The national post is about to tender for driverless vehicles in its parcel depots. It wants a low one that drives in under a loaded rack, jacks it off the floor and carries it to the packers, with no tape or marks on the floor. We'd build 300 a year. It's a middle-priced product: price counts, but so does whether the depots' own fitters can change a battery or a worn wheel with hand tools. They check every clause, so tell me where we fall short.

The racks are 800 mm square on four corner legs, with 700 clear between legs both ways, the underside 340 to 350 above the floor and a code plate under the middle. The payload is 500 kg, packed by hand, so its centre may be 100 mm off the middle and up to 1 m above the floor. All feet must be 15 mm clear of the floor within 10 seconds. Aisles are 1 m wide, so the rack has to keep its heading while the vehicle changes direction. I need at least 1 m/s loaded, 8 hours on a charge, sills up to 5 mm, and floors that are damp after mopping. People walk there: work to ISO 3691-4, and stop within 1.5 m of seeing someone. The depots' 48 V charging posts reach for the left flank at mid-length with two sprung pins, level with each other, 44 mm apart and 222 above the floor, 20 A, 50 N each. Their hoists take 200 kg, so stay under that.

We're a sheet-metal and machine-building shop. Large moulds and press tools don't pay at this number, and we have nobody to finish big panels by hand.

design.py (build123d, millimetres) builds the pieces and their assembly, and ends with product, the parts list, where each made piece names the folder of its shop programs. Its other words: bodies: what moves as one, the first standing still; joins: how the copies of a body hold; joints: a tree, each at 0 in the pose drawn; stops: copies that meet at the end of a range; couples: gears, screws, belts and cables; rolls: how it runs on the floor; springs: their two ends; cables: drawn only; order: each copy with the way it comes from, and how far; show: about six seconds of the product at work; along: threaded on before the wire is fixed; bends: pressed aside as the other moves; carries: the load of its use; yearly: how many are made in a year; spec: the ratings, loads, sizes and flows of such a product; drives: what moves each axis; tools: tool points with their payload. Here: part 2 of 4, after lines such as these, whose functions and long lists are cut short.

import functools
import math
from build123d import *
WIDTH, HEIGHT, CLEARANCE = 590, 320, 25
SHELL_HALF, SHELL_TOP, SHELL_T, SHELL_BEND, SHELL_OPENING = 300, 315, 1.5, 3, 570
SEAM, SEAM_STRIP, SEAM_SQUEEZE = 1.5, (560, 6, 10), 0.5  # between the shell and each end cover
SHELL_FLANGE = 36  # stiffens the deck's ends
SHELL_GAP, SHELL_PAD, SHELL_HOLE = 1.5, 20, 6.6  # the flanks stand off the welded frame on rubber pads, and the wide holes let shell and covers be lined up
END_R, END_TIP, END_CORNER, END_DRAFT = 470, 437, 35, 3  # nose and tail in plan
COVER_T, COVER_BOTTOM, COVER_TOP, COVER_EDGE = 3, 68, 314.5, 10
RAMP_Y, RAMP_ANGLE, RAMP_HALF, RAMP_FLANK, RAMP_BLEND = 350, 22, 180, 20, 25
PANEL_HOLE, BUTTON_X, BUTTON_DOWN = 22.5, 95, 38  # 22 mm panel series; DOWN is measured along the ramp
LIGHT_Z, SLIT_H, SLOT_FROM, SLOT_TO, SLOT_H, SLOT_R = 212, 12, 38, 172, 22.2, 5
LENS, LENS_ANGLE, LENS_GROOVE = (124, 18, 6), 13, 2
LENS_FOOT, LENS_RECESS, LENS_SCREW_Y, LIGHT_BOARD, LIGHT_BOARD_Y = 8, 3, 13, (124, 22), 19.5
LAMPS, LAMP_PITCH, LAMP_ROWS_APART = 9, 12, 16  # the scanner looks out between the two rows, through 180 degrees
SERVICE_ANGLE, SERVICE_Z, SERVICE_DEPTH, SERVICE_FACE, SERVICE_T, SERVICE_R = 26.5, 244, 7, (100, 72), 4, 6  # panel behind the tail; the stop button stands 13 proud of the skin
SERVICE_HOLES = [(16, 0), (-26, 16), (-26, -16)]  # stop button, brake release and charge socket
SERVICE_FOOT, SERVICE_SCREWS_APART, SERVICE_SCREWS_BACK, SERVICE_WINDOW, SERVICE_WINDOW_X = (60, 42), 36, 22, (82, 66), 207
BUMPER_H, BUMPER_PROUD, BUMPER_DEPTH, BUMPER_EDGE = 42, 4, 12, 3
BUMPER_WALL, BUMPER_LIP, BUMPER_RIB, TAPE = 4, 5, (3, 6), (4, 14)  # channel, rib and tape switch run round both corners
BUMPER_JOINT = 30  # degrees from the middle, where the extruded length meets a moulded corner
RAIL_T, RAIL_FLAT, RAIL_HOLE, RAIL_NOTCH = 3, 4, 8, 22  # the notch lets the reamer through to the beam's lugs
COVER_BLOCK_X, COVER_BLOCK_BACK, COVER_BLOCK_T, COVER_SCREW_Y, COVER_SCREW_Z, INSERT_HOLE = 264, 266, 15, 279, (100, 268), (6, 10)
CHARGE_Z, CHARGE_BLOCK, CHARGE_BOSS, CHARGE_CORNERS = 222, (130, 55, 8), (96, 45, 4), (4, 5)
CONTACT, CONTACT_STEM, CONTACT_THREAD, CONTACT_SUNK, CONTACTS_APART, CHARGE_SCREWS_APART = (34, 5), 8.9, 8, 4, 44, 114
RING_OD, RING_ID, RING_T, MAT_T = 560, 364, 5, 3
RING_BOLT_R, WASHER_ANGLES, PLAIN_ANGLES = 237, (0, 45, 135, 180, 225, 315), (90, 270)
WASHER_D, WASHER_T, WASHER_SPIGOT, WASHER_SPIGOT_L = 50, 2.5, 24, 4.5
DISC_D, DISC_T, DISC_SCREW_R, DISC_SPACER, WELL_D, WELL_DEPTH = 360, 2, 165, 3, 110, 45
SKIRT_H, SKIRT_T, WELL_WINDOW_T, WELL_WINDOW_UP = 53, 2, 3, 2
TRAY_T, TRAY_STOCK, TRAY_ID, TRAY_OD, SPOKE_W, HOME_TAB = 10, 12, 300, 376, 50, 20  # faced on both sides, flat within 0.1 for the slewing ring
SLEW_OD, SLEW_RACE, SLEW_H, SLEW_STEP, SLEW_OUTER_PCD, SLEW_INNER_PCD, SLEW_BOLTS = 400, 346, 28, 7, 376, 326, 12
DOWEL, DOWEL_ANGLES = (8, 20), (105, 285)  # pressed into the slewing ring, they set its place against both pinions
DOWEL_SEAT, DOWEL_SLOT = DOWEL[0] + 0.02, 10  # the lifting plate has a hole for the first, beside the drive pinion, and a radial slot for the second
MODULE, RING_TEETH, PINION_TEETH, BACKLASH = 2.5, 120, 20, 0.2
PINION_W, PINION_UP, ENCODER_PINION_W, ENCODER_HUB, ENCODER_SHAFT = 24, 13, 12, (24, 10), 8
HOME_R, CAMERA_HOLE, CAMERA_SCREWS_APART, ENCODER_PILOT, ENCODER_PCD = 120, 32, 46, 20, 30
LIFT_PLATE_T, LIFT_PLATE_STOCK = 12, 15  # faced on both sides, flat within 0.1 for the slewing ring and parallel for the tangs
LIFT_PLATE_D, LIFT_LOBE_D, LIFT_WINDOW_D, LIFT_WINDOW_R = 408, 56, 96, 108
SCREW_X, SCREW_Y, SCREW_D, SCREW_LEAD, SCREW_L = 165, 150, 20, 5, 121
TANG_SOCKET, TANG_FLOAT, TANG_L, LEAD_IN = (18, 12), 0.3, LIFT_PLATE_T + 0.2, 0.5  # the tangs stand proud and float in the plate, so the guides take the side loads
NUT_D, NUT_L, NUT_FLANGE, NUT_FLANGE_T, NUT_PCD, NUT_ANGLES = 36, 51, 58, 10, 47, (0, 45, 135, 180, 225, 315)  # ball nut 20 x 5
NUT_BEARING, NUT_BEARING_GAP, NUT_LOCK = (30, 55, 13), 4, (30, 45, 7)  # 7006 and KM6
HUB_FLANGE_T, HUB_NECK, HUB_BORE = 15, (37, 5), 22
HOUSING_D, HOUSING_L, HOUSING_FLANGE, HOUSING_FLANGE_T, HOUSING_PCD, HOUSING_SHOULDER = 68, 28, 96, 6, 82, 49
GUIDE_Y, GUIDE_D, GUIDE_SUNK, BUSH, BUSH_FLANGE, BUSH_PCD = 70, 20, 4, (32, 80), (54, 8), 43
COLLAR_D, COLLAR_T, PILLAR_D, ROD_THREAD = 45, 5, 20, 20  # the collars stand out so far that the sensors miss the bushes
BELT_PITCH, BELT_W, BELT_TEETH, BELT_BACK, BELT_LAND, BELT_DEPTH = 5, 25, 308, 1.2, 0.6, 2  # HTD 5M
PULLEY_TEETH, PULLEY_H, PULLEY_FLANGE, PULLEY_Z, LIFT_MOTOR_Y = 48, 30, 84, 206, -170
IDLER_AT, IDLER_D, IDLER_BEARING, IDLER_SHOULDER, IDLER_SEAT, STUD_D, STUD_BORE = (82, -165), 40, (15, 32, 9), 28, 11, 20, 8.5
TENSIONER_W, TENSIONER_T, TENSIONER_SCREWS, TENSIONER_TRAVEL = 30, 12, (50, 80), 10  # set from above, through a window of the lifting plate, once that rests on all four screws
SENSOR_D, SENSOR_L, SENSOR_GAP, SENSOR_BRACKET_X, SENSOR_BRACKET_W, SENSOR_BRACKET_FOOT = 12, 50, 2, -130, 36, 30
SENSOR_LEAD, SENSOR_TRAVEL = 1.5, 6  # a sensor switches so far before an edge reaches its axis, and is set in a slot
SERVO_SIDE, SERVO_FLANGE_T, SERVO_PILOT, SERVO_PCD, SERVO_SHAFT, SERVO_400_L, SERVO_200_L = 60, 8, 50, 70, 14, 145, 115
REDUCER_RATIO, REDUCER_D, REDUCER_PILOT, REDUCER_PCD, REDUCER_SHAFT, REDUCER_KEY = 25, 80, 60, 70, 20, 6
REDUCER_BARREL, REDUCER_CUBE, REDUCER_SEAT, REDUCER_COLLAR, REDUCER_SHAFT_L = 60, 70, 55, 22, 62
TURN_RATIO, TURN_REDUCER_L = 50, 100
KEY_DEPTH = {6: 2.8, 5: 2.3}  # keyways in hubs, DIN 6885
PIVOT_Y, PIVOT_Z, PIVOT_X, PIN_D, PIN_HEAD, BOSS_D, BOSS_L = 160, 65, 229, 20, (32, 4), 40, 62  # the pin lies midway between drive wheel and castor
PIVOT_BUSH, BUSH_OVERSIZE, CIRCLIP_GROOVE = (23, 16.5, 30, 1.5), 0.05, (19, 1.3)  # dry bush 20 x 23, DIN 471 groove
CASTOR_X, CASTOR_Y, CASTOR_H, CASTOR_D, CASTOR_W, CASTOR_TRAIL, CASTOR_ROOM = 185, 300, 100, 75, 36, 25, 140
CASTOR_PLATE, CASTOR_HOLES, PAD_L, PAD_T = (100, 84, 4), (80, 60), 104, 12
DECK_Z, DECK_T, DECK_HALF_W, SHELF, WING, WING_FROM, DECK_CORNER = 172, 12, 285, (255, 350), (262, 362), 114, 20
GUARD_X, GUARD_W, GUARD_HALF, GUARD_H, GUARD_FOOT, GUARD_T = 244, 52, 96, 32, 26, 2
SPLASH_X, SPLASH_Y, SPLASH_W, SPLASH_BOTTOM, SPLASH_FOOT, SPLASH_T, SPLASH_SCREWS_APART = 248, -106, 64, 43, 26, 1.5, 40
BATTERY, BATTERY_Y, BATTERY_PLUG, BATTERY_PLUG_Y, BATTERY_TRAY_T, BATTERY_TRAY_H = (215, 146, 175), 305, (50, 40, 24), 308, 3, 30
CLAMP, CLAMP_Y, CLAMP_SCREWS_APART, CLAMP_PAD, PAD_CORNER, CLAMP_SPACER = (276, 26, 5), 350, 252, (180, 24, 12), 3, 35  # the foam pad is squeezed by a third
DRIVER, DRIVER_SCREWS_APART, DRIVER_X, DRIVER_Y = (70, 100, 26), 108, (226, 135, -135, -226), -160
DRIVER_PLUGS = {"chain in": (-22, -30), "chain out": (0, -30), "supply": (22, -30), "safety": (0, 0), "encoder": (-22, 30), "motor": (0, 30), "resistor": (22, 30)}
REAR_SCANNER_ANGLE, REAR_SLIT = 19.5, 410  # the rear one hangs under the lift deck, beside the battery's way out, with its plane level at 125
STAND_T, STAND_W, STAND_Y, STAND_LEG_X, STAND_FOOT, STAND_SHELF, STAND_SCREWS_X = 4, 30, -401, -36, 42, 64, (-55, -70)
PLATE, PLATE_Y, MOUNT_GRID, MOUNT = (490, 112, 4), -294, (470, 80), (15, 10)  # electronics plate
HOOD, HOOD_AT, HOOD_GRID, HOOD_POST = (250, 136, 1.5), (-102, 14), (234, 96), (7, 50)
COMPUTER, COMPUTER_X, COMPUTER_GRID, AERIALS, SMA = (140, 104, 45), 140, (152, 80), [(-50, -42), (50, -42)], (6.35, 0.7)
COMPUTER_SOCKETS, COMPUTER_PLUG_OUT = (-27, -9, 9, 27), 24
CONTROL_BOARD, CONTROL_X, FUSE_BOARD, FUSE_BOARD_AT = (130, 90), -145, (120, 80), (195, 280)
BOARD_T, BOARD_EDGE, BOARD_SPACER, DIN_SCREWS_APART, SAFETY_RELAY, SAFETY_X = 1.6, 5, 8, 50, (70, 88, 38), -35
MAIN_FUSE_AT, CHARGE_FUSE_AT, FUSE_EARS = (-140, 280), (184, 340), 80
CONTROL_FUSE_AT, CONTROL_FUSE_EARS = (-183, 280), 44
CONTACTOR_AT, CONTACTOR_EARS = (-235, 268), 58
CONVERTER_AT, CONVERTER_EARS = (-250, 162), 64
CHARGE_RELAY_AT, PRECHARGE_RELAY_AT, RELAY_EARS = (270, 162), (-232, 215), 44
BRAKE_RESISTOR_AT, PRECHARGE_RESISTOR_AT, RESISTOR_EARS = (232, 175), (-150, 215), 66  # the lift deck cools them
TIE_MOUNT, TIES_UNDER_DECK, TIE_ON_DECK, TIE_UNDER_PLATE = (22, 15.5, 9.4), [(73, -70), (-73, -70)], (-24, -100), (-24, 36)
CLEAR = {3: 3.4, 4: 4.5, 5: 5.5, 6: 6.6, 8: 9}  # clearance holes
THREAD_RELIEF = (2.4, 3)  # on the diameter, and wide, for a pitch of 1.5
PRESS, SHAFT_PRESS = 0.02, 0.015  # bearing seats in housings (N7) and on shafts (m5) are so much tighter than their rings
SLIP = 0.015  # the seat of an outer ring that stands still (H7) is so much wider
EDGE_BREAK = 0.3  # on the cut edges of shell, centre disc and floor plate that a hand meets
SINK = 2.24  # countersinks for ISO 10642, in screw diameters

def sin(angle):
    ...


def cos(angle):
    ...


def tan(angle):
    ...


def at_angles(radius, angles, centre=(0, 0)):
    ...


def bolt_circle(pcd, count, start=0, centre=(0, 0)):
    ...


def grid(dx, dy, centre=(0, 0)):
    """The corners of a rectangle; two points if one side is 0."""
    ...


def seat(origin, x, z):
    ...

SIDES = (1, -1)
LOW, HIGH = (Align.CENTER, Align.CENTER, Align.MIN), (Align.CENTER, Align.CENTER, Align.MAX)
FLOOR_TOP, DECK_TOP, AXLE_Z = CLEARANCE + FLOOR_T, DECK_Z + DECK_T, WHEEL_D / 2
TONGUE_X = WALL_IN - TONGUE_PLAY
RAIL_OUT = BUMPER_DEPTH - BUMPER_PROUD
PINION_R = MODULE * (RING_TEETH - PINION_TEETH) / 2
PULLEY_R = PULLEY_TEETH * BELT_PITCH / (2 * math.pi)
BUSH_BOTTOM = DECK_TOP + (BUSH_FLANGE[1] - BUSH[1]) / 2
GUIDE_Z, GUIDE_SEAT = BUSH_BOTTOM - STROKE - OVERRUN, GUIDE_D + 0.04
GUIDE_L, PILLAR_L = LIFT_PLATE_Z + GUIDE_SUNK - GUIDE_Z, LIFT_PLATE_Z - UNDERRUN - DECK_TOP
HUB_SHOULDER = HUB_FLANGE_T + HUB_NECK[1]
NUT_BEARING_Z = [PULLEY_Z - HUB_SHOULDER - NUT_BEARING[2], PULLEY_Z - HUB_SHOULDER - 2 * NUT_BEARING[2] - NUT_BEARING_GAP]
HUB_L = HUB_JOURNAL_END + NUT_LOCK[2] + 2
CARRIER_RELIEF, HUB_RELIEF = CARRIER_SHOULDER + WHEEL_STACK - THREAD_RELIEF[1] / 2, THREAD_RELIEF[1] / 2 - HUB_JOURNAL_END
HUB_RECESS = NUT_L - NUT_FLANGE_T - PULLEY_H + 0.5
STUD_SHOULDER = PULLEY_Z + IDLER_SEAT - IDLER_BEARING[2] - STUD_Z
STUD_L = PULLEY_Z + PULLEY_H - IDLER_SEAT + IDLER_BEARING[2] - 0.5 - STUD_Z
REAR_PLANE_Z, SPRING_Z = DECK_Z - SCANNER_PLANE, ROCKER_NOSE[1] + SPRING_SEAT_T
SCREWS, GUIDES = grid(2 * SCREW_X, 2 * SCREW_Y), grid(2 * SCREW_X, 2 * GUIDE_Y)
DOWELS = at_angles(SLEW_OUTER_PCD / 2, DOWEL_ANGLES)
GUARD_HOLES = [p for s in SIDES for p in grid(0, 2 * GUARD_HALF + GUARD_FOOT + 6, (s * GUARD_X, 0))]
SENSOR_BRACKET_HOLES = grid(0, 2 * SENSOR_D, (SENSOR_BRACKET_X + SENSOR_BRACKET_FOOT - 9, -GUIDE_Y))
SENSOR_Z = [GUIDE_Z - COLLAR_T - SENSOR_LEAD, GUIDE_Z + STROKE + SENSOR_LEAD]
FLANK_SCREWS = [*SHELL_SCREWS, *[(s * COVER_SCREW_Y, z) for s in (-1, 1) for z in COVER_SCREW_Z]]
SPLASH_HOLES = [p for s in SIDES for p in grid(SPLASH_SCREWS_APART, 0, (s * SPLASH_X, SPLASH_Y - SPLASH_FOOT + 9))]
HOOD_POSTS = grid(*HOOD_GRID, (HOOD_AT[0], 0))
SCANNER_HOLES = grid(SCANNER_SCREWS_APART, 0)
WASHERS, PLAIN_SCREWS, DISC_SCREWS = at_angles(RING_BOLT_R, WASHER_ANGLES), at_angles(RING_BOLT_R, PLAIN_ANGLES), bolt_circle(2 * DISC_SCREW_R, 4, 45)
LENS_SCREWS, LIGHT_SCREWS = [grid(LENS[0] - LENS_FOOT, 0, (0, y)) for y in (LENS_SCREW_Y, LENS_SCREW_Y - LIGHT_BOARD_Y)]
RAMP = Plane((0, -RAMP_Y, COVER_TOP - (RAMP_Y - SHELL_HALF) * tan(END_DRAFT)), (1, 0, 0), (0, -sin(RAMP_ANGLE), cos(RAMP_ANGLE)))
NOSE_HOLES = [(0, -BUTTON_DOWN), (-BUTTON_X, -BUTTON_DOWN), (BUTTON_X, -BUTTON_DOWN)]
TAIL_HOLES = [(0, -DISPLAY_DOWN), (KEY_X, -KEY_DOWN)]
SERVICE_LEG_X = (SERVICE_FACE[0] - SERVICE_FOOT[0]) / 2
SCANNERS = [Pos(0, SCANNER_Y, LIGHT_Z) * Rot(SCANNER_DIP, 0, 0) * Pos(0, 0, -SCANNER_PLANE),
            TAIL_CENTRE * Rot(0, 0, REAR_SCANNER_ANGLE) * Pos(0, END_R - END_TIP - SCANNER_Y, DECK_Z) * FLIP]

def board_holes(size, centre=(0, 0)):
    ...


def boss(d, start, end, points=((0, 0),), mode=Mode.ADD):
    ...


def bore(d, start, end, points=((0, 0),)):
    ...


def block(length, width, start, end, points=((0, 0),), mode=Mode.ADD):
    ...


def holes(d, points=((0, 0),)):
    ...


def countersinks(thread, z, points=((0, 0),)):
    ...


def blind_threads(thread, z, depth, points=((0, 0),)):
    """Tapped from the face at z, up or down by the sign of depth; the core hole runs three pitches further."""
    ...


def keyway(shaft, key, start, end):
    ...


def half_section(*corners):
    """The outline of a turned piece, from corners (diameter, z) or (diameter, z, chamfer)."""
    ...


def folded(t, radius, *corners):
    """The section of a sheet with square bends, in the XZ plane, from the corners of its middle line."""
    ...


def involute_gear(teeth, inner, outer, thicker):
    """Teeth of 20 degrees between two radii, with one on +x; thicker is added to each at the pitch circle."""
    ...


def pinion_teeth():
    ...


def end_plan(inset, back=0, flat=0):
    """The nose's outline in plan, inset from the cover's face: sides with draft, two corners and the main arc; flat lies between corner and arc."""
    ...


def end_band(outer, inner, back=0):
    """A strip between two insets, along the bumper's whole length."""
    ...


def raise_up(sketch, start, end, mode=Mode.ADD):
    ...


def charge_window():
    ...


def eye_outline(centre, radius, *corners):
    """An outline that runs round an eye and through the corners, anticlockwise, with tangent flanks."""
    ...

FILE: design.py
def make_nut_housing():
    """The outer rings slide in by hand, and the hub's lock nut draws them against the shoulder."""
    d, seat_d, top, shoulder = HOUSING_D - 0.04, NUT_BEARING[1] + SLIP, HOUSING_FLANGE_T, NUT_BEARING_Z[0] - DECK_TOP
    with BuildPart() as housing:
        revolve(half_section((seat_d, -HOUSING_L, 0.5), (d, -HOUSING_L, 1), (d, 0), (HOUSING_FLANGE, 0, 0.5), (HOUSING_FLANGE, top, 0.5), (seat_d, top, 1),
                             (seat_d, shoulder), (HOUSING_SHOULDER, shoulder), (HOUSING_SHOULDER, shoulder - NUT_BEARING_GAP), (seat_d, shoulder - NUT_BEARING_GAP)))
        holes(CLEAR[6], bolt_circle(HOUSING_PCD, 4, 45))
    return housing.part


def make_nut_hub():
    """Carries ball nut and pulley; its thread M30 x 1.5 takes a KM6 lock nut."""
    d, recess, relief, (deep, wide) = NUT_BEARING[0], HUB_RECESS, HUB_RELIEF, THREAD_RELIEF
    with BuildPart() as hub:
        revolve(half_section((HUB_BORE, -HUB_L, 0.5), (d, -HUB_L, 1), (d, relief - wide), (d - deep, relief - wide), (d - deep, relief), (d + SHAFT_PRESS, relief), (d + SHAFT_PRESS, -HUB_SHOULDER), (HUB_NECK[0], -HUB_SHOULDER), (HUB_NECK[0], -HUB_FLANGE_T),
                             (NUT_FLANGE + 2, -HUB_FLANGE_T, 0.5), (NUT_FLANGE + 2, 0, 0.5), (NUT_D, 0, 0.5), (NUT_D, -recess), (HUB_BORE, -recess)))
        holes(6, at_angles(NUT_PCD / 2, NUT_ANGLES))
    return hub.part


def tapped_rod(d, length):
    with BuildPart() as rod:
        revolve(half_section((0, 0), (d, 0, 1), (d, length, 0.5), (0, length)))
        blind_threads(8, 0, ROD_THREAD)
    return rod.part


def make_guide_shaft():
    with BuildPart() as shaft:
        add(tapped_rod(GUIDE_D, GUIDE_L))
        blind_threads(8, GUIDE_L, -ROD_THREAD)
    return shaft.part


def make_stop_pillar():
    return tapped_rod(PILLAR_D, PILLAR_L)


def make_stop_collar():
    with BuildPart() as collar:
        revolve(half_section((CLEAR[8], 0), (COLLAR_D, 0, 0.5), (COLLAR_D, COLLAR_T, 0.5), (CLEAR[8], COLLAR_T)))
    return collar.part


def make_tensioner_plate():
    with BuildPart() as plate:
        with BuildSketch():
            length = TENSIONER_SCREWS[1] + TENSIONER_TRAVEL / 2
            with Locations((0, length / 2)):
                SlotCenterToCenter(length, TENSIONER_W, rotation=90)
            with Locations(*[(0, y) for y in TENSIONER_SCREWS]):
                SlotCenterToCenter(TENSIONER_TRAVEL, CLEAR[8], rotation=90, mode=Mode.SUBTRACT)
        extrude(amount=TENSIONER_T)
        holes(8)
    return plate.part


def make_idler_stud():
    d = IDLER_BEARING[0]
    with BuildPart() as stud:
        revolve(half_section((STUD_BORE, 0), (STUD_D, 0, 0.5), (STUD_D, STUD_SHOULDER), (d, STUD_SHOULDER), (d, STUD_L, 0.5), (STUD_BORE, STUD_L)))
    return stud.part


def make_idler_spacer():
    inside, length = IDLER_BEARING[0] + 0.2, PULLEY_H - 2 * IDLER_SEAT
    with BuildPart() as spacer:
        revolve(half_section((inside, 0, 0.3), (STUD_D, 0, 0.3), (STUD_D, length, 0.3), (inside, length, 0.3)))
    return spacer.part


def make_idler_roller():
    d = IDLER_BEARING[1] - PRESS
    with BuildPart() as roller:
        revolve(half_section((d, 0, 0.5), (IDLER_D, 0, 0.5), (IDLER_D, PULLEY_H, 0.5), (d, PULLEY_H, 0.5), (d, PULLEY_H - IDLER_SEAT), (IDLER_SHOULDER, PULLEY_H - IDLER_SEAT), (IDLER_SHOULDER, IDLER_SEAT), (d, IDLER_SEAT)))
    return roller.part


def dowel_slot():
    """Points at the other dowel, and so takes up an error in their distance."""
    with BuildSketch() as slot:
        with Locations(DOWELS[1]):
            SlotOverall(DOWEL_SLOT, DOWEL_SEAT, rotation=DOWEL_ANGLES[1])
    return slot.sketch


def make_lifting_plate():
    with BuildPart() as plate:
        with BuildSketch():
            Circle(LIFT_PLATE_D / 2)
            for x, y in SCREWS:
                with Locations(Location((0, 0), math.degrees(math.atan2(y, x)))):
                    add(eye_outline((math.hypot(x, y), 0), LIFT_LOBE_D / 2, *at_angles(LIFT_PLATE_D / 2 - 1, (20, -20))))
        extrude(amount=LIFT_PLATE_T, dir=(0, 0, 1))
        holes(LIFT_WINDOW_D, bolt_circle(2 * LIFT_WINDOW_R, 4, 45))
        with BuildSketch():  # the screws' tangs can't turn in these
            with Locations(*SCREWS):
                SlotOverall(*TANG_SOCKET)
        extrude(amount=LIFT_PLATE_T, mode=Mode.SUBTRACT)
        chamfer([e for e in plate.edges(Select.LAST) if e.bounding_box().max.Z < 0.01], LEAD_IN)
        bore(GUIDE_SEAT, 0, GUIDE_SUNK, GUIDES)
        countersinks(8, LIFT_PLATE_T, GUIDES)
        holes(8, bolt_circle(SLEW_OUTER_PCD, SLEW_BOLTS))
        holes(DOWEL_SEAT, DOWELS[:1])
        raise_up(dowel_slot(), 0, LIFT_PLATE_T, Mode.SUBTRACT)
        holes(REDUCER_PILOT, [(0, PINION_R)])
        holes(CLEAR[6], bolt_circle(REDUCER_PCD, 4, 45, (0, PINION_R)))
        holes(ENCODER_PILOT, [(-PINION_R, 0)])
        holes(CLEAR[3], [*bolt_circle(ENCODER_PCD, 3, 60, (-PINION_R, 0)), *grid(CAMERA_SCREWS_APART, 0)])
        holes(SENSOR_D + 0.5, [(HOME_R, 0)])
        holes(4, [TIE_UNDER_PLATE])
        holes(CAMERA_HOLE)
    return plate.part


def make_sensor_bracket():
    """Hangs under the lift deck, whose underside is z = 0; the leg's outer face is x = 0."""
    t, drop = GUARD_T, DECK_Z - SENSOR_Z[0] + 16
    with BuildPart() as bracket:
        extrude(folded(t, t, (SENSOR_BRACKET_FOOT, -t / 2), (t / 2, -t / 2), (t / 2, -drop)), amount=SENSOR_BRACKET_W / 2, both=True)
        holes(CLEAR[4], [(x - SENSOR_BRACKET_X, y + GUIDE_Y) for x, y in SENSOR_BRACKET_HOLES])
        with BuildSketch(Plane.YZ):
            with Locations(*[(0, z - DECK_Z) for z in SENSOR_Z]):
                SlotCenterToCenter(SENSOR_TRAVEL, SENSOR_D + 0.5, rotation=90)
        extrude(amount=t, mode=Mode.SUBTRACT)
    return bracket.part


# ---- Turntable
def make_turn_pinion():
    with BuildPart() as pinion:
        raise_up(pinion_teeth(), 0, PINION_W)
        revolve(half_section((0, 0), (REDUCER_SHAFT + 1, 0), (REDUCER_SHAFT, 0.5), (REDUCER_SHAFT, PINION_W), (0, PINION_W)), mode=Mode.SUBTRACT)
        keyway(REDUCER_SHAFT, REDUCER_KEY, 0, PINION_W)
    return pinion.part


def make_encoder_pinion():
    with BuildPart() as pinion:
        raise_up(pinion_teeth(), 0, ENCODER_PINION_W)
        boss(ENCODER_HUB[0], -ENCODER_HUB[1], 0)
        holes(ENCODER_SHAFT)
        with BuildSketch(Plane.YZ):  # set screw M4
            with Locations((0, -ENCODER_HUB[1] / 2)):
                Circle(2)
        extrude(amount=ENCODER_HUB[0], mode=Mode.SUBTRACT)
    return pinion.part


def make_tray():
    with BuildPart() as tray:
        with BuildSketch():
            Circle(TRAY_OD / 2)
            for angle in range(0, 180, 45):
                SlotCenterToCenter(2 * RING_BOLT_R, SPOKE_W, rotation=angle)
            Circle(TRAY_ID / 2, mode=Mode.SUBTRACT)
            with Locations(((HOME_R + TRAY_ID / 2 + 5) / 2, 0)):  # the home sensor's target
                SlotCenterToCenter(TRAY_ID / 2 + 5 - HOME_R, HOME_TAB)
        extrude(amount=TRAY_T)
        countersinks(8, TRAY_T, bolt_circle(SLEW_INNER_PCD, SLEW_BOLTS))
        holes(8, WASHERS)
        holes(6, PLAIN_SCREWS)
        holes(4, DISC_SCREWS)
    return tray.part


def make_load_ring():
    with BuildPart() as ring:
        boss(RING_OD, 0, RING_T)
        holes(RING_ID)
        holes(WASHER_SPIGOT + 1, WASHERS)
        countersinks(6, RING_T, PLAIN_SCREWS)
    return ring.part


def make_ring_mat():
    with BuildPart() as mat:
        boss(RING_OD, 0, MAT_T)
        holes(RING_ID)
        holes(WASHER_D + 2, WASHERS)
        holes(15, PLAIN_SCREWS)
    return mat.part


def make_ring_washer():
    with BuildPart() as washer:
        revolve(half_section((0, -WASHER_SPIGOT_L), (WASHER_SPIGOT, -WASHER_SPIGOT_L, 0.5), (WASHER_SPIGOT, 0), (WASHER_D, 0), (WASHER_D, WASHER_T, 1), (0, WASHER_T)))
        countersinks(8, WASHER_T)
    return washer.part


def rolled_tube(d, t, height):
    with BuildPart() as tube:
        boss(d, 0, height)
        holes(d - 2 * t)
    return tube.part


def make_skirt():
    return rolled_tube(RING_OD, SKIRT_T, SKIRT_H)


def make_well():
    return rolled_tube(WELL_D + 2 * DISC_T, DISC_T, WELL_DEPTH)


def make_well_window():
    """Closes the well over the camera."""
    with BuildPart() as window:
        boss(WELL_D - 0.2, 0, WELL_WINDOW_T)
    return window.part


def make_centre_disc():
    with BuildPart() as disc:
        boss(DISC_D, 0, DISC_T)
        holes(WELL_D)
        holes(CLEAR[4], DISC_SCREWS)
    return disc.part


# ---- Covers
def shell_sheet():
    """The shell as it is cut and bent."""
    t, corner, half = SHELL_T, SHELL_BEND + SHELL_T, SHELL_HALF - SEAM
    x, y, top = WIDTH / 2 - t / 2, half - t / 2, SHELL_TOP - t / 2
    with BuildPart() as shell:
        extrude(folded(t, SHELL_BEND, (-x, CLEARANCE), (-x, top), (x, top), (x, CLEARANCE)), amount=half - corner, both=True)
        block(t, 2 * half, CLEARANCE, SHELL_TOP - corner, grid(2 * x, 0))
        extrude(folded(t, SHELL_BEND, (-y, SHELL_TOP - SHELL_FLANGE), (-y, top), (y, top), (y, SHELL_TOP - SHELL_FLANGE)).rotate(Axis.Z, 90), amount=WIDTH / 2 - corner - t, both=True)
        holes(SHELL_OPENING)
        with BuildSketch(Plane.YZ):
            with Locations(*FLANK_SCREWS):
                Circle(SHELL_HOLE / 2)
        extrude(amount=WIDTH, both=True, mode=Mode.SUBTRACT)
        with BuildSketch(Plane.YZ):
            add(charge_window())
        extrude(amount=WIDTH, mode=Mode.SUBTRACT)
    return shell.part


def make_shell():
    """Its edges are broken at the flanks' ends and feet, the charge window and the deck's opening."""
    with BuildPart() as shell:
        add(shell_sheet())
        sides = shell.faces().filter_by(Plane.YZ).sort_by(Axis.X)
        ends = [e for flank in (sides[0], sides[-1]) for e in flank.outer_wire().edges().filter_by(Axis.Z)]
        feet = shell.edges().filter_by(Axis.Y).group_by(Axis.Z)[0]
        openings = [max(face.inner_wires(), key=lambda wire: wire.length) for face in (sides[-1], shell.faces().sort_by(Axis.Z)[-1])]
        chamfer([*ends, *feet, *[e for wire in openings for e in wire.edges()]], EDGE_BREAK)
    return shell.part


@functools.cache
def cover_form(inset, back=0, bottom=COVER_BOTTOM):
    """The solid shape of nose and tail, inset from their face: flat shoulders beside a sunk ramp, under a rounded rim."""
    height = lambda y: COVER_TOP - inset - (-y - SHELL_HALF) * tan(END_DRAFT)
    with BuildPart() as roof:
        with BuildSketch(Plane.YZ):
            Polygon((-250, bottom), (-250, height(-250)), (-500, height(-500)), (-500, bottom), align=None)
        extrude(amount=400, both=True)
        with BuildSketch(Plane(RAMP.offset(-inset).origin, (1, 0, 0), -RAMP.y_dir)) as ramp:
            half, rise = RAMP_HALF + inset * tan(RAMP_FLANK / 2), 70
            Polygon((-half, 0), (half, 0), (half + rise / tan(RAMP_FLANK), rise), (-half - rise / tan(RAMP_FLANK), rise), align=None)
            fillet(ramp.vertices().sort_by(Axis.Y)[:2], RAMP_BLEND + inset)
        extrude(amount=250, both=True, mode=Mode.SUBTRACT)
        fillet([e for e in roof.faces().sort_by(Axis.Z)[-1].edges() if -499 < e.center().Y < -SHELL_HALF and abs(e.center().X) < 390], RAMP_BLEND - inset)
    with BuildPart() as form:
        raise_up(end_plan(inset, back), bottom, bottom + HEIGHT)
        add(roof.part, mode=Mode.INTERSECT)
        walls = [f for f in form.faces() if abs(f.normal_at().Z) < 0.01 and f.normal_at().Y < 0]
        fillet([e for f in walls for e in f.edges() if e.bounding_box().min.Z > LIGHT_Z], COVER_EDGE - inset)
    return form.part


def cover(panel_holes, openings):
    with BuildPart() as shell:
        add(cover_form(0))
        add(cover_form(COVER_T, 10, COVER_BOTTOM - 10), mode=Mode.SUBTRACT)
        with Locations(RAMP):
            with Locations(*panel_holes):
                Cylinder(PANEL_HOLE / 2, 4 * COVER_T, mode=Mode.SUBTRACT)
        with BuildSketch(Plane.XZ.offset(END_TIP)):
            with Locations((0, LIGHT_Z)):
                add(openings)
        extrude(amount=SHELL_HALF - END_TIP, mode=Mode.SUBTRACT)
    return shell.part


def light_slot():
    """The scanner's slit, between the slots for the lenses."""
    with BuildSketch() as slot:
        Rectangle(SLOT_FROM + SLOT_TO, SLIT_H)
        with GridLocations(SLOT_FROM + SLOT_TO, 0, 2, 1):
            RectangleRounded(SLOT_TO - SLOT_FROM, SLOT_H, SLOT_R)
    return slot.sketch


def tail_openings():
    """The rear scanner's slit, and the window of the service panel."""
    with BuildSketch() as openings:
        with Locations((0, REAR_PLANE_Z - LIGHT_Z)):
            RectangleRounded(REAR_SLIT, SLIT_H, SLOT_R)
        with Locations((SERVICE_WINDOW_X, SERVICE_Z - LIGHT_Z)):
            RectangleRounded(*SERVICE_WINDOW, SERVICE_R)
    return openings.sketch


def make_nose():
    return cover(NOSE_HOLES, light_slot())


def make_tail():
    return cover(TAIL_HOLES, tail_openings())


def make_service_panel():
    """A steel angle that stands on the lift deck behind the tail's window, so its leads stay when the tail comes off. Its face is z = 0, and y is up."""
    (width, back), t, deck = SERVICE_FOOT, SERVICE_T, DECK_TOP - SERVICE_Z
    with BuildPart() as panel:
        with BuildSketch() as face:
            Rectangle(*SERVICE_FACE)
            fillet(face.vertices().sort_by_distance((SERVICE_FACE[0], deck, 0))[1:], SERVICE_R)
        extrude(amount=-t)
        leg = folded(t, t, (0, -t / 2), (deck + t / 2, -t / 2), (deck + t / 2, -back))
        extrude(leg.moved(Location((SERVICE_LEG_X, 0, 0), (0, 0, 90))), amount=width / 2, both=True)
        holes(PANEL_HOLE, SERVICE_HOLES)
        with BuildSketch(Plane.XZ.offset(-deck)):
            with Locations(*grid(SERVICE_SCREWS_APART, 0, (SERVICE_LEG_X, -SERVICE_SCREWS_BACK))):
                Circle(CLEAR[5] / 2)
        extrude(amount=-t, mode=Mode.SUBTRACT)
    return panel.part


def make_cover_block():
    """Glued into a corner of a cover; its tongue lies inside the side wall and holds a threaded insert."""
    with BuildPart() as piece:
        with BuildSketch() as outline:
            add(end_plan(COVER_T))
            with Locations((0, -SHELL_HALF - 1)):
                Rectangle(TONGUE_X, SHELL_HALF + 1 - COVER_BLOCK_BACK, align=Align.MIN)
            with Locations((COVER_BLOCK_X, -SHELL_HALF - 38)):
                Rectangle(100, 100, align=Align.MIN, mode=Mode.INTERSECT)
            fillet(outline.vertices().group_by(Axis.Y)[-1], 3)
        extrude(amount=COVER_BLOCK_T / 2, both=True)
        d, depth = INSERT_HOLE
        with Locations(seat((TONGUE_X - depth, -COVER_SCREW_Y, 0), (0, 1, 0), (1, 0, 0))):
            Cylinder(d / 2, depth, align=LOW, mode=Mode.SUBTRACT)
            Cone(0, d / 2, 0.3 * d, align=HIGH, mode=Mode.SUBTRACT)
    return piece.part

def bumper_channel():
    inside = BUMPER_WALL - BUMPER_PROUD
    with BuildPart() as channel:
        raise_up(end_band(inside, RAIL_OUT + 2, 2), BUMPER_LIP, BUMPER_H - BUMPER_LIP)
        raise_up(end_band(inside - 1, inside + BUMPER_RIB[0], 3), (BUMPER_H - BUMPER_RIB[1]) / 2, (BUMPER_H + BUMPER_RIB[1]) / 2, Mode.SUBTRACT)
    return channel.part


def bumper_length(start, end):
    """A rubber channel, open toward the rail; the rib inside it presses the tape switch. It is cut square at two angles round the main arc's centre."""
    centre = (0, END_R - END_TIP)
    with BuildPart() as bumper:
        raise_up(end_plan(-BUMPER_PROUD, 0, RAIL_FLAT), 0, BUMPER_H)
        fillet([e for e in bumper.edges() if e.bounding_box().size.Z < 0.1 and e.center().Y < -SHELL_HALF - 1], BUMPER_EDGE)
        raise_up(end_plan(RAIL_OUT, 5, RAIL_FLAT), 0, BUMPER_H, Mode.SUBTRACT)
        add(bumper_channel(), mode=Mode.SUBTRACT)
        with BuildSketch(Plane.XY.offset(-1)):
            Polygon(centre, *at_angles(2 * END_TIP, (start, end), centre), align=None)
        extrude(amount=2 * BUMPER_H, dir=(0, 0, 1), mode=Mode.INTERSECT)
    return bumper.part


def make_bumper():
    """Extruded, and bent to the main arc."""
    return bumper_length(-90 - BUMPER_JOINT, BUMPER_JOINT - 90)


def make_bumper_corner():
    """Moulded; turned over, it fits the other side."""
    return bumper_length(BUMPER_JOINT - 90, 0)


def lens_outline():
    """In plan: the crown is the origin and faces -y."""
    with BuildSketch() as outline:
        with Locations((0, END_R)):
            Circle(END_R)
        Rectangle(LENS[0], 2 * LENS[1], mode=Mode.INTERSECT)
        with Locations((0, LENS[1])):  # room for the lamps
            Rectangle(LENS[0] - 2 * LENS_FOOT, 2 * LENS_RECESS, mode=Mode.SUBTRACT)
    return outline.sketch


def lens_grooves():
    return [((k - LAMPS / 2) * LAMP_PITCH, END_R + 0.1 - math.sqrt(END_R**2 - ((k - LAMPS / 2) * LAMP_PITCH) ** 2)) for k in range(LAMPS + 1)]


def make_lens():
    """One row of a light bar; notches part it into segments."""
    with BuildPart() as lens:
        extrude(lens_outline(), amount=LENS[2] / 2, both=True)
        holes(LENS_GROOVE, lens_grooves())
        holes(3, LENS_SCREWS)
    return lens.part


def make_charge_block():
    with BuildPart() as piece:
        with BuildSketch():
            RectangleRounded(*CHARGE_BLOCK[:2], CHARGE_CORNERS[0])
        extrude(amount=-CHARGE_BLOCK[2])
        with BuildSketch():
            RectangleRounded(*CHARGE_BOSS[:2], CHARGE_CORNERS[1])
        extrude(amount=CHARGE_BOSS[2])
        bore(CONTACT[0] + 0.4, CHARGE_BOSS[2] - CONTACT_SUNK, CHARGE_BOSS[2], grid(CONTACTS_APART, 0))
        holes(CONTACT_STEM + 0.1, grid(CONTACTS_APART, 0))
        holes(4, grid(CHARGE_SCREWS_APART, 0))
    return piece.part


def make_charge_contact():
    end = CONTACT_SUNK - CHARGE_BOSS[2] - CHARGE_BLOCK[2]
    with BuildPart() as contact:
        revolve(half_section((0, end), (CONTACT_STEM, end, 0.3), (CONTACT_STEM, 0), (CONTACT[0], 0), (CONTACT[0], CONTACT[1], 1), (0, CONTACT[1])))
        blind_threads(5, end, CONTACT_THREAD)
    return contact.part


# ---- Brackets and boards
def make_wheel_guard():
    """Keeps the cables off the wheel; it lies along its own x."""
    t, leg, foot, top = GUARD_T, GUARD_HALF + GUARD_T / 2, GUARD_HALF + GUARD_FOOT, GUARD_H - GUARD_T / 2
    with BuildPart() as guard:
        extrude(folded(t, t, (-foot, t / 2), (-leg, t / 2), (-leg, top), (leg, top), (leg, t / 2), (foot, t / 2)), amount=GUARD_W / 2, both=True)
        holes(CLEAR[4], [(y, 0) for _, y in GUARD_HOLES[:2]])
        block(6, 3, 0, GUARD_H, grid(GUARD_HALF, GUARD_W - 10), Mode.SUBTRACT)  # for cable ties
    return guard.part


def make_splash_plate():
    """Hangs between a wheel and the drivers from the lift deck, whose underside is z = 0; +x is ahead."""
    t = SPLASH_T
    with BuildPart() as plate:
        extrude(folded(t, t, (SPLASH_FOOT, -t / 2), (0, -t / 2), (0, SPLASH_BOTTOM - DECK_Z)), amount=SPLASH_W / 2, both=True)
        holes(CLEAR[4], [(SPLASH_Y - y, x - SPLASH_X) for x, y in SPLASH_HOLES[:2]])
    return plate.part


def make_scanner_stand():
    """Stands on the floor plate, whose top is z = 0; x is the vehicle's. The upper bend's line is slanted, so that the shelf dips forward."""
    t, x, stub = STAND_T, STAND_LEG_X, 3 * STAND_T
    scanner_seat = Pos(0, -STAND_Y, -FLOOR_TOP) * SCANNERS[0]
    shelf = scanner_seat * Pos(0, -scanner_seat.position.Y, 0)
    top = [(shelf * Pos(0, s * STAND_W / 2, -stub)).position for s in SIDES]
    with BuildPart() as stand:
        extrude(folded(t, t, (x - STAND_FOOT, t / 2), (x, t / 2), (x, stub)), amount=STAND_W / 2, both=True)
        with BuildSketch(Plane.YZ.offset(x)):
            Polygon((-STAND_W / 2, stub), (STAND_W / 2, stub), *[(p.Y, p.Z) for p in top], align=None)
        extrude(amount=t / 2, both=True)
        extrude(folded(t, t, (x, -stub), (x, -t / 2), (x + STAND_SHELF, -t / 2)).moved(shelf), amount=STAND_W / 2, both=True)
        with BuildSketch():  # slots for aiming
            with Locations(*[(at, 0) for at in STAND_SCREWS_X]):
                SlotCenterToCenter(3, CLEAR[5], rotation=90)
        extrude(amount=t, mode=Mode.SUBTRACT)
        with Locations(scanner_seat):
            bore(CLEAR[3], -t, 0, SCANNER_HOLES)
    return stand.part


def make_battery_clamp():
    with BuildPart() as clamp:
        with BuildSketch():
            SlotOverall(*CLAMP[:2])
        extrude(amount=CLAMP[2])
        holes(CLEAR[6], grid(CLAMP_SCREWS_APART, 0))
    return clamp.part


def make_clamp_pad():
    with BuildPart() as pad:
        with BuildSketch():
            RectangleRounded(*CLAMP_PAD[:2], PAD_CORNER)
        extrude(amount=CLAMP_PAD[2])
    return pad.part


def make_electronics_plate():
    with BuildPart() as plate:
        with BuildSketch():
            RectangleRounded(*PLATE[:2], 8)
        extrude(amount=PLATE[2])
        holes(CLEAR[4], grid(*MOUNT_GRID))
        holes(4, [*grid(*COMPUTER_GRID, (COMPUTER_X, 0)), *grid(DIN_SCREWS_APART, 0, (SAFETY_X, 0)), *HOOD_POSTS])
        holes(3, board_holes(CONTROL_BOARD, (CONTROL_X, 0)))
    return plate.part


def make_hood():
    """Roofs control board and safety relay, and keeps their leads from the skirt."""
    with BuildPart() as hood:
        with BuildSketch():
            with Locations(HOOD_AT):
                RectangleRounded(*HOOD[:2], 8)
        extrude(amount=HOOD[2])
        holes(CLEAR[4], HOOD_POSTS)
    return hood.part


def bare_board(size, screws):
    with BuildPart() as board:
        with BuildSketch():
            RectangleRounded(*size, 2)
        extrude(amount=BOARD_T)
        holes(3.2, screws)
    return board.part


def make_control_board():
    return bare_board(CONTROL_BOARD, board_holes(CONTROL_BOARD))


def make_fuse_board():
    return bare_board(FUSE_BOARD, board_holes(FUSE_BOARD))


def make_light_board():
    return bare_board(LIGHT_BOARD, LIGHT_SCREWS)


# ---- Bought: fasteners and bearings
def hex_socket(across, z, depth):
    with BuildSketch(Plane.XY.offset(z)) as socket:
        RegularPolygon(across / 2, 6, major_radius=False)
    extrude(socket.sketch, amount=-depth, mode=Mode.SUBTRACT)


@functools.cache
def make_screw(standard, d, length):
    """ISO 4762 cap, ISO 7380 button or ISO 10642 countersunk; the shank points to -z."""
    cap_d, cap_key = {3: (5.5, 2.5), 4: (7, 3), 5: (8.5, 4), 6: (10, 5), 8: (13, 6)}[d]
    small_key = {3: 2, 4: 2.5, 5: 3, 6: 4, 8: 5}[d]
    button_d = {3: 5.7, 4: 7.6, 5: 9.5, 6: 10.5, 8: 14}[d]
    head, key, top = {
        "ISO4762": ([(d, 0), (cap_d, 0), (cap_d, d, d / 10), (0, d)], cap_key, d),
        "ISO7380": ([(d, 0), (button_d, 0), (button_d, 0.08 * d), (0.85 * button_d, 0.3 * d), (0.45 * button_d, 0.55 * d), (0, 0.55 * d)], small_key, 0.55 * d),
        "ISO10642": ([(d, (d - SINK * d) / 2), (SINK * d, 0), (0, 0)], small_key, 0),
    }[standard]
    with BuildPart() as screw:
        revolve(half_section((0, -length), (d, -length, min(0.12 * d, 0.6)), *head))
        hex_socket(key, top, 0.4 * d)
    return screw.part


def make_set_screw():
    with BuildPart() as screw:
        revolve(half_section((0, -8), (4, -8, 0.5), (4, 0), (0, 0)))
        hex_socket(2, 0, 2.5)
    return screw.part


@functools.cache
def make_sleeve(inside, outside, length):
    """Washers and spacers."""
    return rolled_tube(outside, (outside - inside) / 2, length)


def make_insert():
    with BuildPart() as insert:
        boss(6, -8, 0)
        holes(5)
    return insert.part


def make_dowel():
    d, length = DOWEL
    with BuildPart() as dowel:
        revolve(half_section((0, 0), (d, 0, 0.8), (d, length, 0.8), (0, length)))
    return dowel.part


def make_hood_post():
    across, length = HOOD_POST
    with BuildPart() as post:
        with BuildSketch():
            RegularPolygon(across / 2, 6, major_radius=False)
        extrude(amount=length)
        boss(4, -8, 0)
        bore(4, length - 8, length)
    return post.part


def make_inner_ring(inside, outside, width):
    race = inside + 0.32 * (outside - inside)
    with BuildPart() as ring:
        revolve(half_section((inside, 0, 0.5), (race, 0), (race, width), (inside, width, 0.5)))
    return ring.part


def make_outer_ring(inside, outside, width):
    """With the balls and seals, which lie a little inside its faces."""
    balls, race = inside + 0.32 * (outside - inside) + 0.1, outside - 0.3 * (outside - inside)
    with BuildPart() as ring:
        revolve(half_section((balls, 0.5), (race, 0.5), (race, 0), (outside, 0, 0.5), (outside, width, 0.5), (race, width), (race, width - 0.5), (balls, width - 0.5)))
    return ring.part


def make_lock_nut(thread, outside, width):
    with BuildPart() as nut:
        revolve(half_section((thread, 0), (outside, 0, 3.5), (outside, width, 0.5), (thread, width)))
        with PolarLocations(outside / 2, 4):
            Box(4.5, 5.5, 2 * width, mode=Mode.SUBTRACT)
    return nut.part


def make_pivot_bush():
    outside, length, flange, wall = PIVOT_BUSH
    with BuildPart() as bush:
        revolve(half_section((PIN_D + 0.02, wall - length), (outside + BUSH_OVERSIZE, wall - length, 0.5), (outside + BUSH_OVERSIZE, 0), (flange, 0), (flange, wall), (PIN_D + 0.02, wall)))
    return bush.part


def make_circlip():
    inner = CIRCLIP_GROOVE[0] / 2
    with BuildPart() as ring:
        with BuildSketch():
            with Locations((0, 0.5)):
                Circle(inner + 2.1)
            with Locations((0, -inner - 1)):
                RectangleRounded(11.6, 5.4, 1)
                Rectangle(3.6, 8, mode=Mode.SUBTRACT)
            Circle(inner, mode=Mode.SUBTRACT)
        extrude(amount=1.2)
        holes(2, grid(7.6, 0, (0, -inner - 1.5)))
    return ring.part


def make_ball_bush():
    d, (flange, thick), bottom = BUSH[0] - 0.02, BUSH_FLANGE, BUSH_BOTTOM - DECK_TOP
    with BuildPart() as bush:
        revolve(half_section((GUIDE_D + 0.04, bottom), (d, bottom, 0.6), (d, 0), (flange, 0), (flange, thick, 0.6), (d, thick), (d, thick - bottom, 0.6), (GUIDE_D + 0.04, thick - bottom)))
        with Locations((0, 0, thick)):
            with PolarLocations(BUSH_PCD / 2, 4, 45):
                CounterBoreHole(CLEAR[5] / 2, 4.5, 5, thick)
    return bush.part


def make_bump_stop(d, height):
    with BuildPart() as stop:
        revolve(half_section((0, -height), (d, -height, 3), (d, 0), (6, 0), (6, 10, 0.5), (0, 10)))
    return stop.part


def make_rubber_mount():
    with BuildPart() as mount:
        boss(MOUNT[0], 0, MOUNT[1])
        boss(4, -10, 0)
        bore(4, MOUNT[1] - 4.5, MOUNT[1])
    return mount.part


# ---- Bought: drives
def make_servo_case(length):
    """Flange on z = 0; brake and encoder at the far end; the sockets stand on +y."""
    half, body = SERVO_SIDE / 2, 25 - length
    with BuildPart() as case:
        with BuildSketch():
            RectangleRounded(SERVO_SIDE, SERVO_SIDE, 4)
        extrude(amount=body)
        block(14, 14, body, -SERVO_FLANGE_T, bolt_circle(SERVO_PCD + 4, 4, 45), Mode.SUBTRACT)  # room for the screws
        boss(SERVO_SIDE - 6, -length, body)
        boss(SERVO_PILOT, 0, 3)
        block(18, 14, -40, -20, [(12, half + 7)])
        block(14, 20, -length + 3, body - 3, [(-10, half + 2)])
        holes(CLEAR[5], bolt_circle(SERVO_PCD, 4, 45))
        bore(SERVO_SHAFT + 0.1, 9.9 - length, 3)
        bore(30.6, -65.1, -14.9)
    return case.part


def shaft_key(shaft, key, start, end):
    with BuildSketch(Plane((0, 0, (start + end) / 2), (0, 0, 1), (1, 0, 0))) as outline:
        SlotOverall(end - start, key - 0.02)
    extrude(outline.sketch, amount=shaft / 2 + KEY_DEPTH[key] - 0.3)


def make_servo_rotor(length):
    with BuildPart() as rotor:
        revolve(half_section((0, 10 - length), (SERVO_SHAFT, 10 - length), (SERVO_SHAFT, -65), (30, -65), (30, -15), (SERVO_SHAFT, -15), (SERVO_SHAFT, 30, 0.5), (0, 30)))
        shaft_key(SERVO_SHAFT, 5, 6, 26)
    return rotor.part


def make_reducer_input():
    """The clamping hub that takes the motor's shaft, drawn in the motor's coordinates."""
    with BuildPart() as hub:
        revolve(half_section((SERVO_SHAFT, 4, 0.5), (24, 4), (24, 32), (30, 32), (30, 37), (24, 37), (24, 42), (0, 42), (0, 30), (SERVO_SHAFT, 30)))
        keyway(SERVO_SHAFT, 5, 4, 30)
    return hub.part


def motor_socket():
    """What a reducer leaves free for the motor's pilot, its screws and the input hub."""
    with BuildPart() as room:
        revolve(half_section((0, 0), (SERVO_PILOT + 0.04, 0), (SERVO_PILOT + 0.04, 3.5), (24.1, 3.5), (24.1, 31.9), (30.2, 31.9), (30.2, 37.1), (24.1, 37.1), (24.1, 43), (0, 43)))
        boss(5, 0, 12, bolt_circle(SERVO_PCD, 4, 45))
    return room.part


MOTOR_SEAT = seat((REDUCER_SEAT, 0, -REDUCER_BARREL - REDUCER_CUBE / 2), (0, 0, 1), (-1, 0, 0))
TURN_MOTOR_SEAT = Pos(0, 0, -TURN_REDUCER_L) * Rot(0, 0, 180)


def make_reducer_case():
    """Right-angle planetary reducer: output face on z = 0, the motor stands off along +x."""
    middle = -REDUCER_BARREL - REDUCER_CUBE / 2
    with BuildPart() as case:
        block(REDUCER_CUBE, REDUCER_CUBE, -REDUCER_BARREL - REDUCER_CUBE, -REDUCER_BARREL)
        chamfer(case.edges().filter_by(Axis.Z), 6)
        block(REDUCER_SEAT, SERVO_SIDE, middle - SERVO_SIDE / 2, middle + SERVO_SIDE / 2, [(REDUCER_SEAT / 2, 0)])
        revolve(half_section((0, -REDUCER_BARREL), (REDUCER_D, -REDUCER_BARREL, 2), (REDUCER_D, 0, 0.5), (REDUCER_PILOT - 0.01, 0), (REDUCER_PILOT - 0.01, 3, 0.5), (0, 3)))
        bore(6, -14, 0, bolt_circle(REDUCER_PCD, 4, 45))
        bore(25.1, middle - 10.1, 3)
        bore(50.2, -35.1, -19.9)
        add(motor_socket().moved(MOTOR_SEAT), mode=Mode.SUBTRACT)
    return case.part


def make_reducer_output():
    end, d = -REDUCER_BARREL - REDUCER_CUBE / 2 - 10, REDUCER_SHAFT - 0.02
    with BuildPart() as shaft:
        revolve(half_section((0, end), (25, end), (25, -35), (50, -35), (50, -20), (25, -20), (25, REDUCER_COLLAR), (d, REDUCER_COLLAR), (d, REDUCER_SHAFT_L, 1), (0, REDUCER_SHAFT_L)))
        shaft_key(REDUCER_SHAFT, REDUCER_KEY, REDUCER_COLLAR + 4, REDUCER_SHAFT_L - 4)
        bore(8, REDUCER_SHAFT_L - 19, REDUCER_SHAFT_L)
    return shaft.part


def make_turn_reducer_case():
    with BuildPart() as case:
        with BuildSketch(Plane.XY.offset(-TURN_REDUCER_L)):
            RectangleRounded(SERVO_SIDE, SERVO_SIDE, 4)
        extrude(amount=20)
        revolve(half_section((0, 20 - TURN_REDUCER_L), (REDUCER_D, 20 - TURN_REDUCER_L, 2), (REDUCER_D, 0, 0.5), (REDUCER_PILOT - 0.01, 0), (REDUCER_PILOT - 0.01, 3, 0.5), (0, 3)))
        bore(6, -14, 0, bolt_circle(REDUCER_PCD, 4, 45))
        bore(25.1, 42 - TURN_REDUCER_L, 3)
        bore(50.2, -35.1, -19.9)
        add(motor_socket().moved(TURN_MOTOR_SEAT), mode=Mode.SUBTRACT)
    return case.part


def make_turn_reducer_output():
    end, tip, d = 42.5 - TURN_REDUCER_L, PINION_UP + PINION_W - 1, REDUCER_SHAFT - 0.02
    with BuildPart() as shaft:
        revolve(half_section((0, end), (25, end), (25, -35), (50, -35), (50, -20), (25, -20), (25, PINION_UP), (d, PINION_UP), (d, tip, 0.5), (0, tip)))
        shaft_key(REDUCER_SHAFT, REDUCER_KEY, PINION_UP + 1, tip - 1)
        bore(8, tip - 19, tip)
    return shaft.part


def make_ball_screw():
    """Sold with its end machined: a tang against turning, and a tapped hole. The shoulder is z = 0."""
    with BuildPart() as screw:
        revolve(half_section((0, -SCREW_L), (SCREW_D, -SCREW_L, 1), (SCREW_D, 0), (0, 0)))
        with BuildSketch():
            SlotOverall(*[size - 2 * TANG_FLOAT for size in TANG_SOCKET])
        extrude(amount=TANG_L)
        chamfer(screw.edges().group_by(Axis.Z)[-1], 2 * LEAD_IN)
        bore(8, TANG_L - 22, TANG_L)
    return screw.part


def make_ball_nut():
    d = NUT_D - 0.03
    with BuildPart() as nut:
        revolve(half_section((SCREW_D + 0.4, NUT_FLANGE_T - NUT_L), (d, NUT_FLANGE_T - NUT_L, 0.8), (d, 0), (NUT_FLANGE, 0), (NUT_FLANGE, NUT_FLANGE_T), (SCREW_D + 0.4, NUT_FLANGE_T)))
        Box(2 * NUT_FLANGE, 44, 4 * NUT_L, mode=Mode.INTERSECT)
        holes(CLEAR[6], at_angles(NUT_PCD / 2, NUT_ANGLES))
    return nut.part


def toothed_pulley():
    tip, flange = PULLEY_R - BELT_LAND, (PULLEY_H - BELT_W) / 2 - 1
    corners = [at_angles(r, [k * 360 / PULLEY_TEETH + math.degrees(u / tip)])[0] for k in range(PULLEY_TEETH) for r, u in ((tip, -1.8), (tip - BELT_DEPTH - 0.2, -1.1), (tip - BELT_DEPTH - 0.2, 1.1), (tip, 1.8))]
    with BuildPart() as pulley:
        with BuildSketch():
            Polygon(*corners, align=None)
        extrude(amount=PULLEY_H)
        boss(PULLEY_FLANGE, 0, flange)
        boss(PULLEY_FLANGE, PULLEY_H - flange, PULLEY_H)
    return pulley.part


def make_nut_pulley():
    with BuildPart() as pulley:
        add(toothed_pulley())
        holes(NUT_D)
        holes(CLEAR[6], at_angles(NUT_PCD / 2, NUT_ANGLES))
    return pulley.part


def make_motor_pulley():
    bottom = DECK_Z + REDUCER_COLLAR - PULLEY_Z
    with BuildPart() as pulley:
        add(toothed_pulley())
        boss(44, bottom, 0)
        holes(REDUCER_SHAFT)
        keyway(REDUCER_SHAFT, REDUCER_KEY, bottom, PULLEY_H)
    return pulley.part


@functools.cache
def belt_runs():
    """Anticlockwise round the pulleys, with the idler on the belt's back: (centre, signed radius, heading on arrival, wrap, straight after it)."""
    wheels = [(SCREWS[0], PULLEY_R), (SCREWS[2], PULLEY_R), (SCREWS[3], PULLEY_R), (SCREWS[1], PULLEY_R), ((0, LIFT_MOTOR_Y), PULLEY_R), (IDLER_AT, -IDLER_D / 2 - BELT_BACK)]
    spans = []
    for (a, ra), (b, rb) in zip(wheels, wheels[1:] + wheels[:1]):
        spans.append((math.degrees(math.atan2(b[1] - a[1], b[0] - a[0]) - math.asin((rb - ra) / math.dist(a, b))), math.sqrt(math.dist(a, b) ** 2 - (rb - ra) ** 2)))
    return [(at, r, spans[k - 1][0], (spans[k][0] - spans[k - 1][0] + 180) % 360 - 180, spans[k][1]) for k, (at, r) in enumerate(wheels)]


def belt_length(wheels=6):
    return sum(r * math.radians(wrap) + straight for _, r, _, wrap, straight in belt_runs()[:wheels])


def belt_point(along, out):
    """The point so far along the pitch line, and so far outside it."""
    along %= belt_length()
    for (x, y), r, heading, wrap, straight in belt_runs():
        arc = r * math.radians(wrap)
        if along <= arc + straight + 1e-9:
            heading, beyond = heading + math.degrees(min(along, arc) / r), max(along - arc, 0)
            return x + (r + out) * sin(heading) + beyond * cos(heading), y - (r + out) * cos(heading) + beyond * sin(heading)
        along -= arc + straight


def pulley_turn(wheel):
    """The angle at which that wheel's grooves take the belt's teeth."""
    _, r, heading, wrap, _ = belt_runs()[wheel]
    step, start = belt_length() / BELT_TEETH, belt_length(wheel)
    tooth = round((start + r * math.radians(wrap) / 2) / step) * step
    return (heading - 90 + math.degrees((tooth - start) / r)) % (360 / PULLEY_TEETH)


def make_belt():
    step, root = belt_length() / BELT_TEETH, -BELT_LAND - BELT_DEPTH
    teeth = [belt_point(k * step + u, out) for k in range(BELT_TEETH) for u, out in ((-1.7, -BELT_LAND), (-0.9, root), (0.9, root), (1.7, -BELT_LAND))]
    with BuildPart() as belt:
        with BuildLine() as back:
            for k, (_, r, _, wrap, straight) in enumerate(belt_runs()):
                start, arc = belt_length(k), r * math.radians(wrap)
                ThreePointArc(*[belt_point(start + f * arc, BELT_BACK) for f in (0, 0.5, 1)])
                Line(belt_point(start + arc, BELT_BACK), belt_point(start + arc + straight, BELT_BACK))
        extrude(Face(back.wire(), [Wire.make_polygon(teeth)]), amount=BELT_W, dir=(0, 0, 1))
    return belt.part


def make_slew_outer():
    """With the balls and seals of the four-point race."""
    race, ball = SLEW_RACE + 0.2, (SLEW_H + SLEW_STEP) / 2
    with BuildPart() as ring:
        revolve(half_section((race, 0), (SLEW_OD, 0, 1), (SLEW_OD, SLEW_H, 1), (race, SLEW_H), (race, ball + 4), (race - 8, ball), (race, ball - 4)))
        with Locations((0, 0, SLEW_H)):
            with PolarLocations(SLEW_OUTER_PCD / 2, SLEW_BOLTS):
                CounterBoreHole(CLEAR[8] / 2, 7, 9)
        holes(DOWEL[0], DOWELS)
    return ring.part


def make_slew_inner():
    top, ball = SLEW_STEP + SLEW_H, (SLEW_H + SLEW_STEP) / 2
    with BuildPart() as ring:
        revolve(half_section((0, SLEW_STEP), (SLEW_RACE, SLEW_STEP), (SLEW_RACE, ball - 4), (SLEW_RACE - 8, ball), (SLEW_RACE, ball + 4), (SLEW_RACE, top), (0, top)))
        raise_up(involute_gear(RING_TEETH, MODULE * (RING_TEETH / 2 - 0.85), MODULE * (RING_TEETH / 2 + 1.25), BACKLASH / 2), SLEW_STEP, top, Mode.SUBTRACT)
        bore(8, top - 16, top, bolt_circle(SLEW_INNER_PCD, SLEW_BOLTS))
    return ring.part


def make_castor_plate():
    """The castor's top is z = 0; its wheel trails at +y."""
    with BuildPart() as plate:
        with BuildSketch():
            RectangleRounded(*CASTOR_PLATE[:2], 8)
        extrude(amount=-CASTOR_PLATE[2])
        holes(CLEAR[8], grid(*CASTOR_HOLES))
        revolve(half_section((0, -21), (24, -21, 1), (24, -18.1), (16, -18.1), (16, -10), (62, -10, 2), (62, -CASTOR_PLATE[2]), (0, -CASTOR_PLATE[2])))
    return plate.part


CASTOR_AXLE = seat((0, CASTOR_TRAIL, CASTOR_D / 2 - CASTOR_H), (0, 1, 0), (1, 0, 0))


def make_castor_fork():
    inside = CASTOR_W / 2 + 3
    with BuildPart() as fork:
        with BuildSketch(Plane.YZ):
            add(eye_outline((CASTOR_TRAIL, CASTOR_D / 2 - CASTOR_H), 12, (22, -17), (-21, -17)))
        extrude(amount=inside + 4, both=True)
        Box(2 * inside, 2 * CASTOR_D, 2 * CASTOR_H, mode=Mode.SUBTRACT)
        revolve(half_section((16.1, -18), (68, -18), (68, -10.1, 2), (16.1, -10.1)))
        with Locations(CASTOR_AXLE):
            Cylinder(6, 2 * inside + 1)
            with Locations((0, 0, inside + 6), (0, 0, -inside - 6)):
                Cylinder(8, 4)
    return fork.part


def make_castor_wheel():
    half = CASTOR_W / 2
    with BuildPart() as wheel:
        boss(CASTOR_D, -half, half)
        fillet(wheel.edges().filter_by(GeomType.CIRCLE), 5)
        boss(24, -half - 2.8, half + 2.8)
        holes(12.1)
    return wheel.part


# ---- Bought: electrics
def make_battery():
    with BuildPart() as pack:
        block(*BATTERY[:2], 0, BATTERY[2])
        fillet(pack.edges(), 5)
        block(*BATTERY_PLUG[:2], BATTERY[2], BATTERY[2] + BATTERY_PLUG[2], [(0, BATTERY_PLUG_Y - BATTERY_Y)])  # keyed power and data plug
    return pack.part


def eared_case(length, width, height, ears):
    """A housing with two fixing ears for M4 screws, along y."""
    with BuildPart() as case:
        block(length, width, 0, height)
        fillet(case.edges().filter_by(Axis.Z), 2)
        block(min(length - 6, 40), ears + 8, 0, 3)
        holes(CLEAR[4], grid(0, ears))
    return case.part


def make_driver():
    with BuildPart() as driver:
        add(eared_case(*DRIVER, DRIVER_SCREWS_APART))
        block(16, 12, DRIVER[2], DRIVER[2] + 10, DRIVER_PLUGS.values())  # keyed plugs
    return driver.part


def make_control_fuse():
    return eared_case(16, CONTROL_FUSE_EARS - 10, 24, CONTROL_FUSE_EARS)


def make_bolted_fuse():
    with BuildPart() as holder:
        add(eared_case(28, FUSE_EARS - 10, 26, FUSE_EARS))
        boss(8, 26, 32, grid(0, 44))
    return holder.part


def make_contactor():
    with BuildPart() as contactor:
        add(eared_case(46, CONTACTOR_EARS - 12, 12, CONTACTOR_EARS))
        boss(42, 12, 50)
        boss(8, 50, 58, grid(0, 22))
    return contactor.part


def make_converter():
    with BuildPart() as converter:
        add(eared_case(62, CONVERTER_EARS - 10, 28, CONVERTER_EARS))
        block(4, CONVERTER_EARS, 22, 28, [(x, 0) for x in range(-24, 25, 8)], Mode.SUBTRACT)  # fins
    return converter.part


def make_relay():
    return eared_case(28, RELAY_EARS - 10, 30, RELAY_EARS)


def make_resistor():
    return eared_case(22, RESISTOR_EARS - 10, 14, RESISTOR_EARS)


def make_computer():
    length, width, height = COMPUTER
    with BuildPart() as computer:
        block(length, width, 0, height)
        block(COMPUTER_GRID[0] + 10, width - 10, 0, 2)
        holes(CLEAR[4], grid(*COMPUTER_GRID))
        block(length, 4, height - 9, height, [(0, y) for y in range(-30, 47, 8)], Mode.SUBTRACT)  # fins
        block(COMPUTER_PLUG_OUT, 14, 14, 26, [(-(length + COMPUTER_PLUG_OUT) / 2, y) for y in COMPUTER_SOCKETS])  # latched plugs with their boots
        boss(SMA[0], height, height + 8, AERIALS)
    return computer.part


def make_aerial():
    with BuildPart() as aerial:
        revolve(half_section((SMA[0], 0), (10, 0), (10, 14), (8, 16), (7, 50, 1.5), (0, 50), (0, 8), (SMA[0], 8)))
    return aerial.part
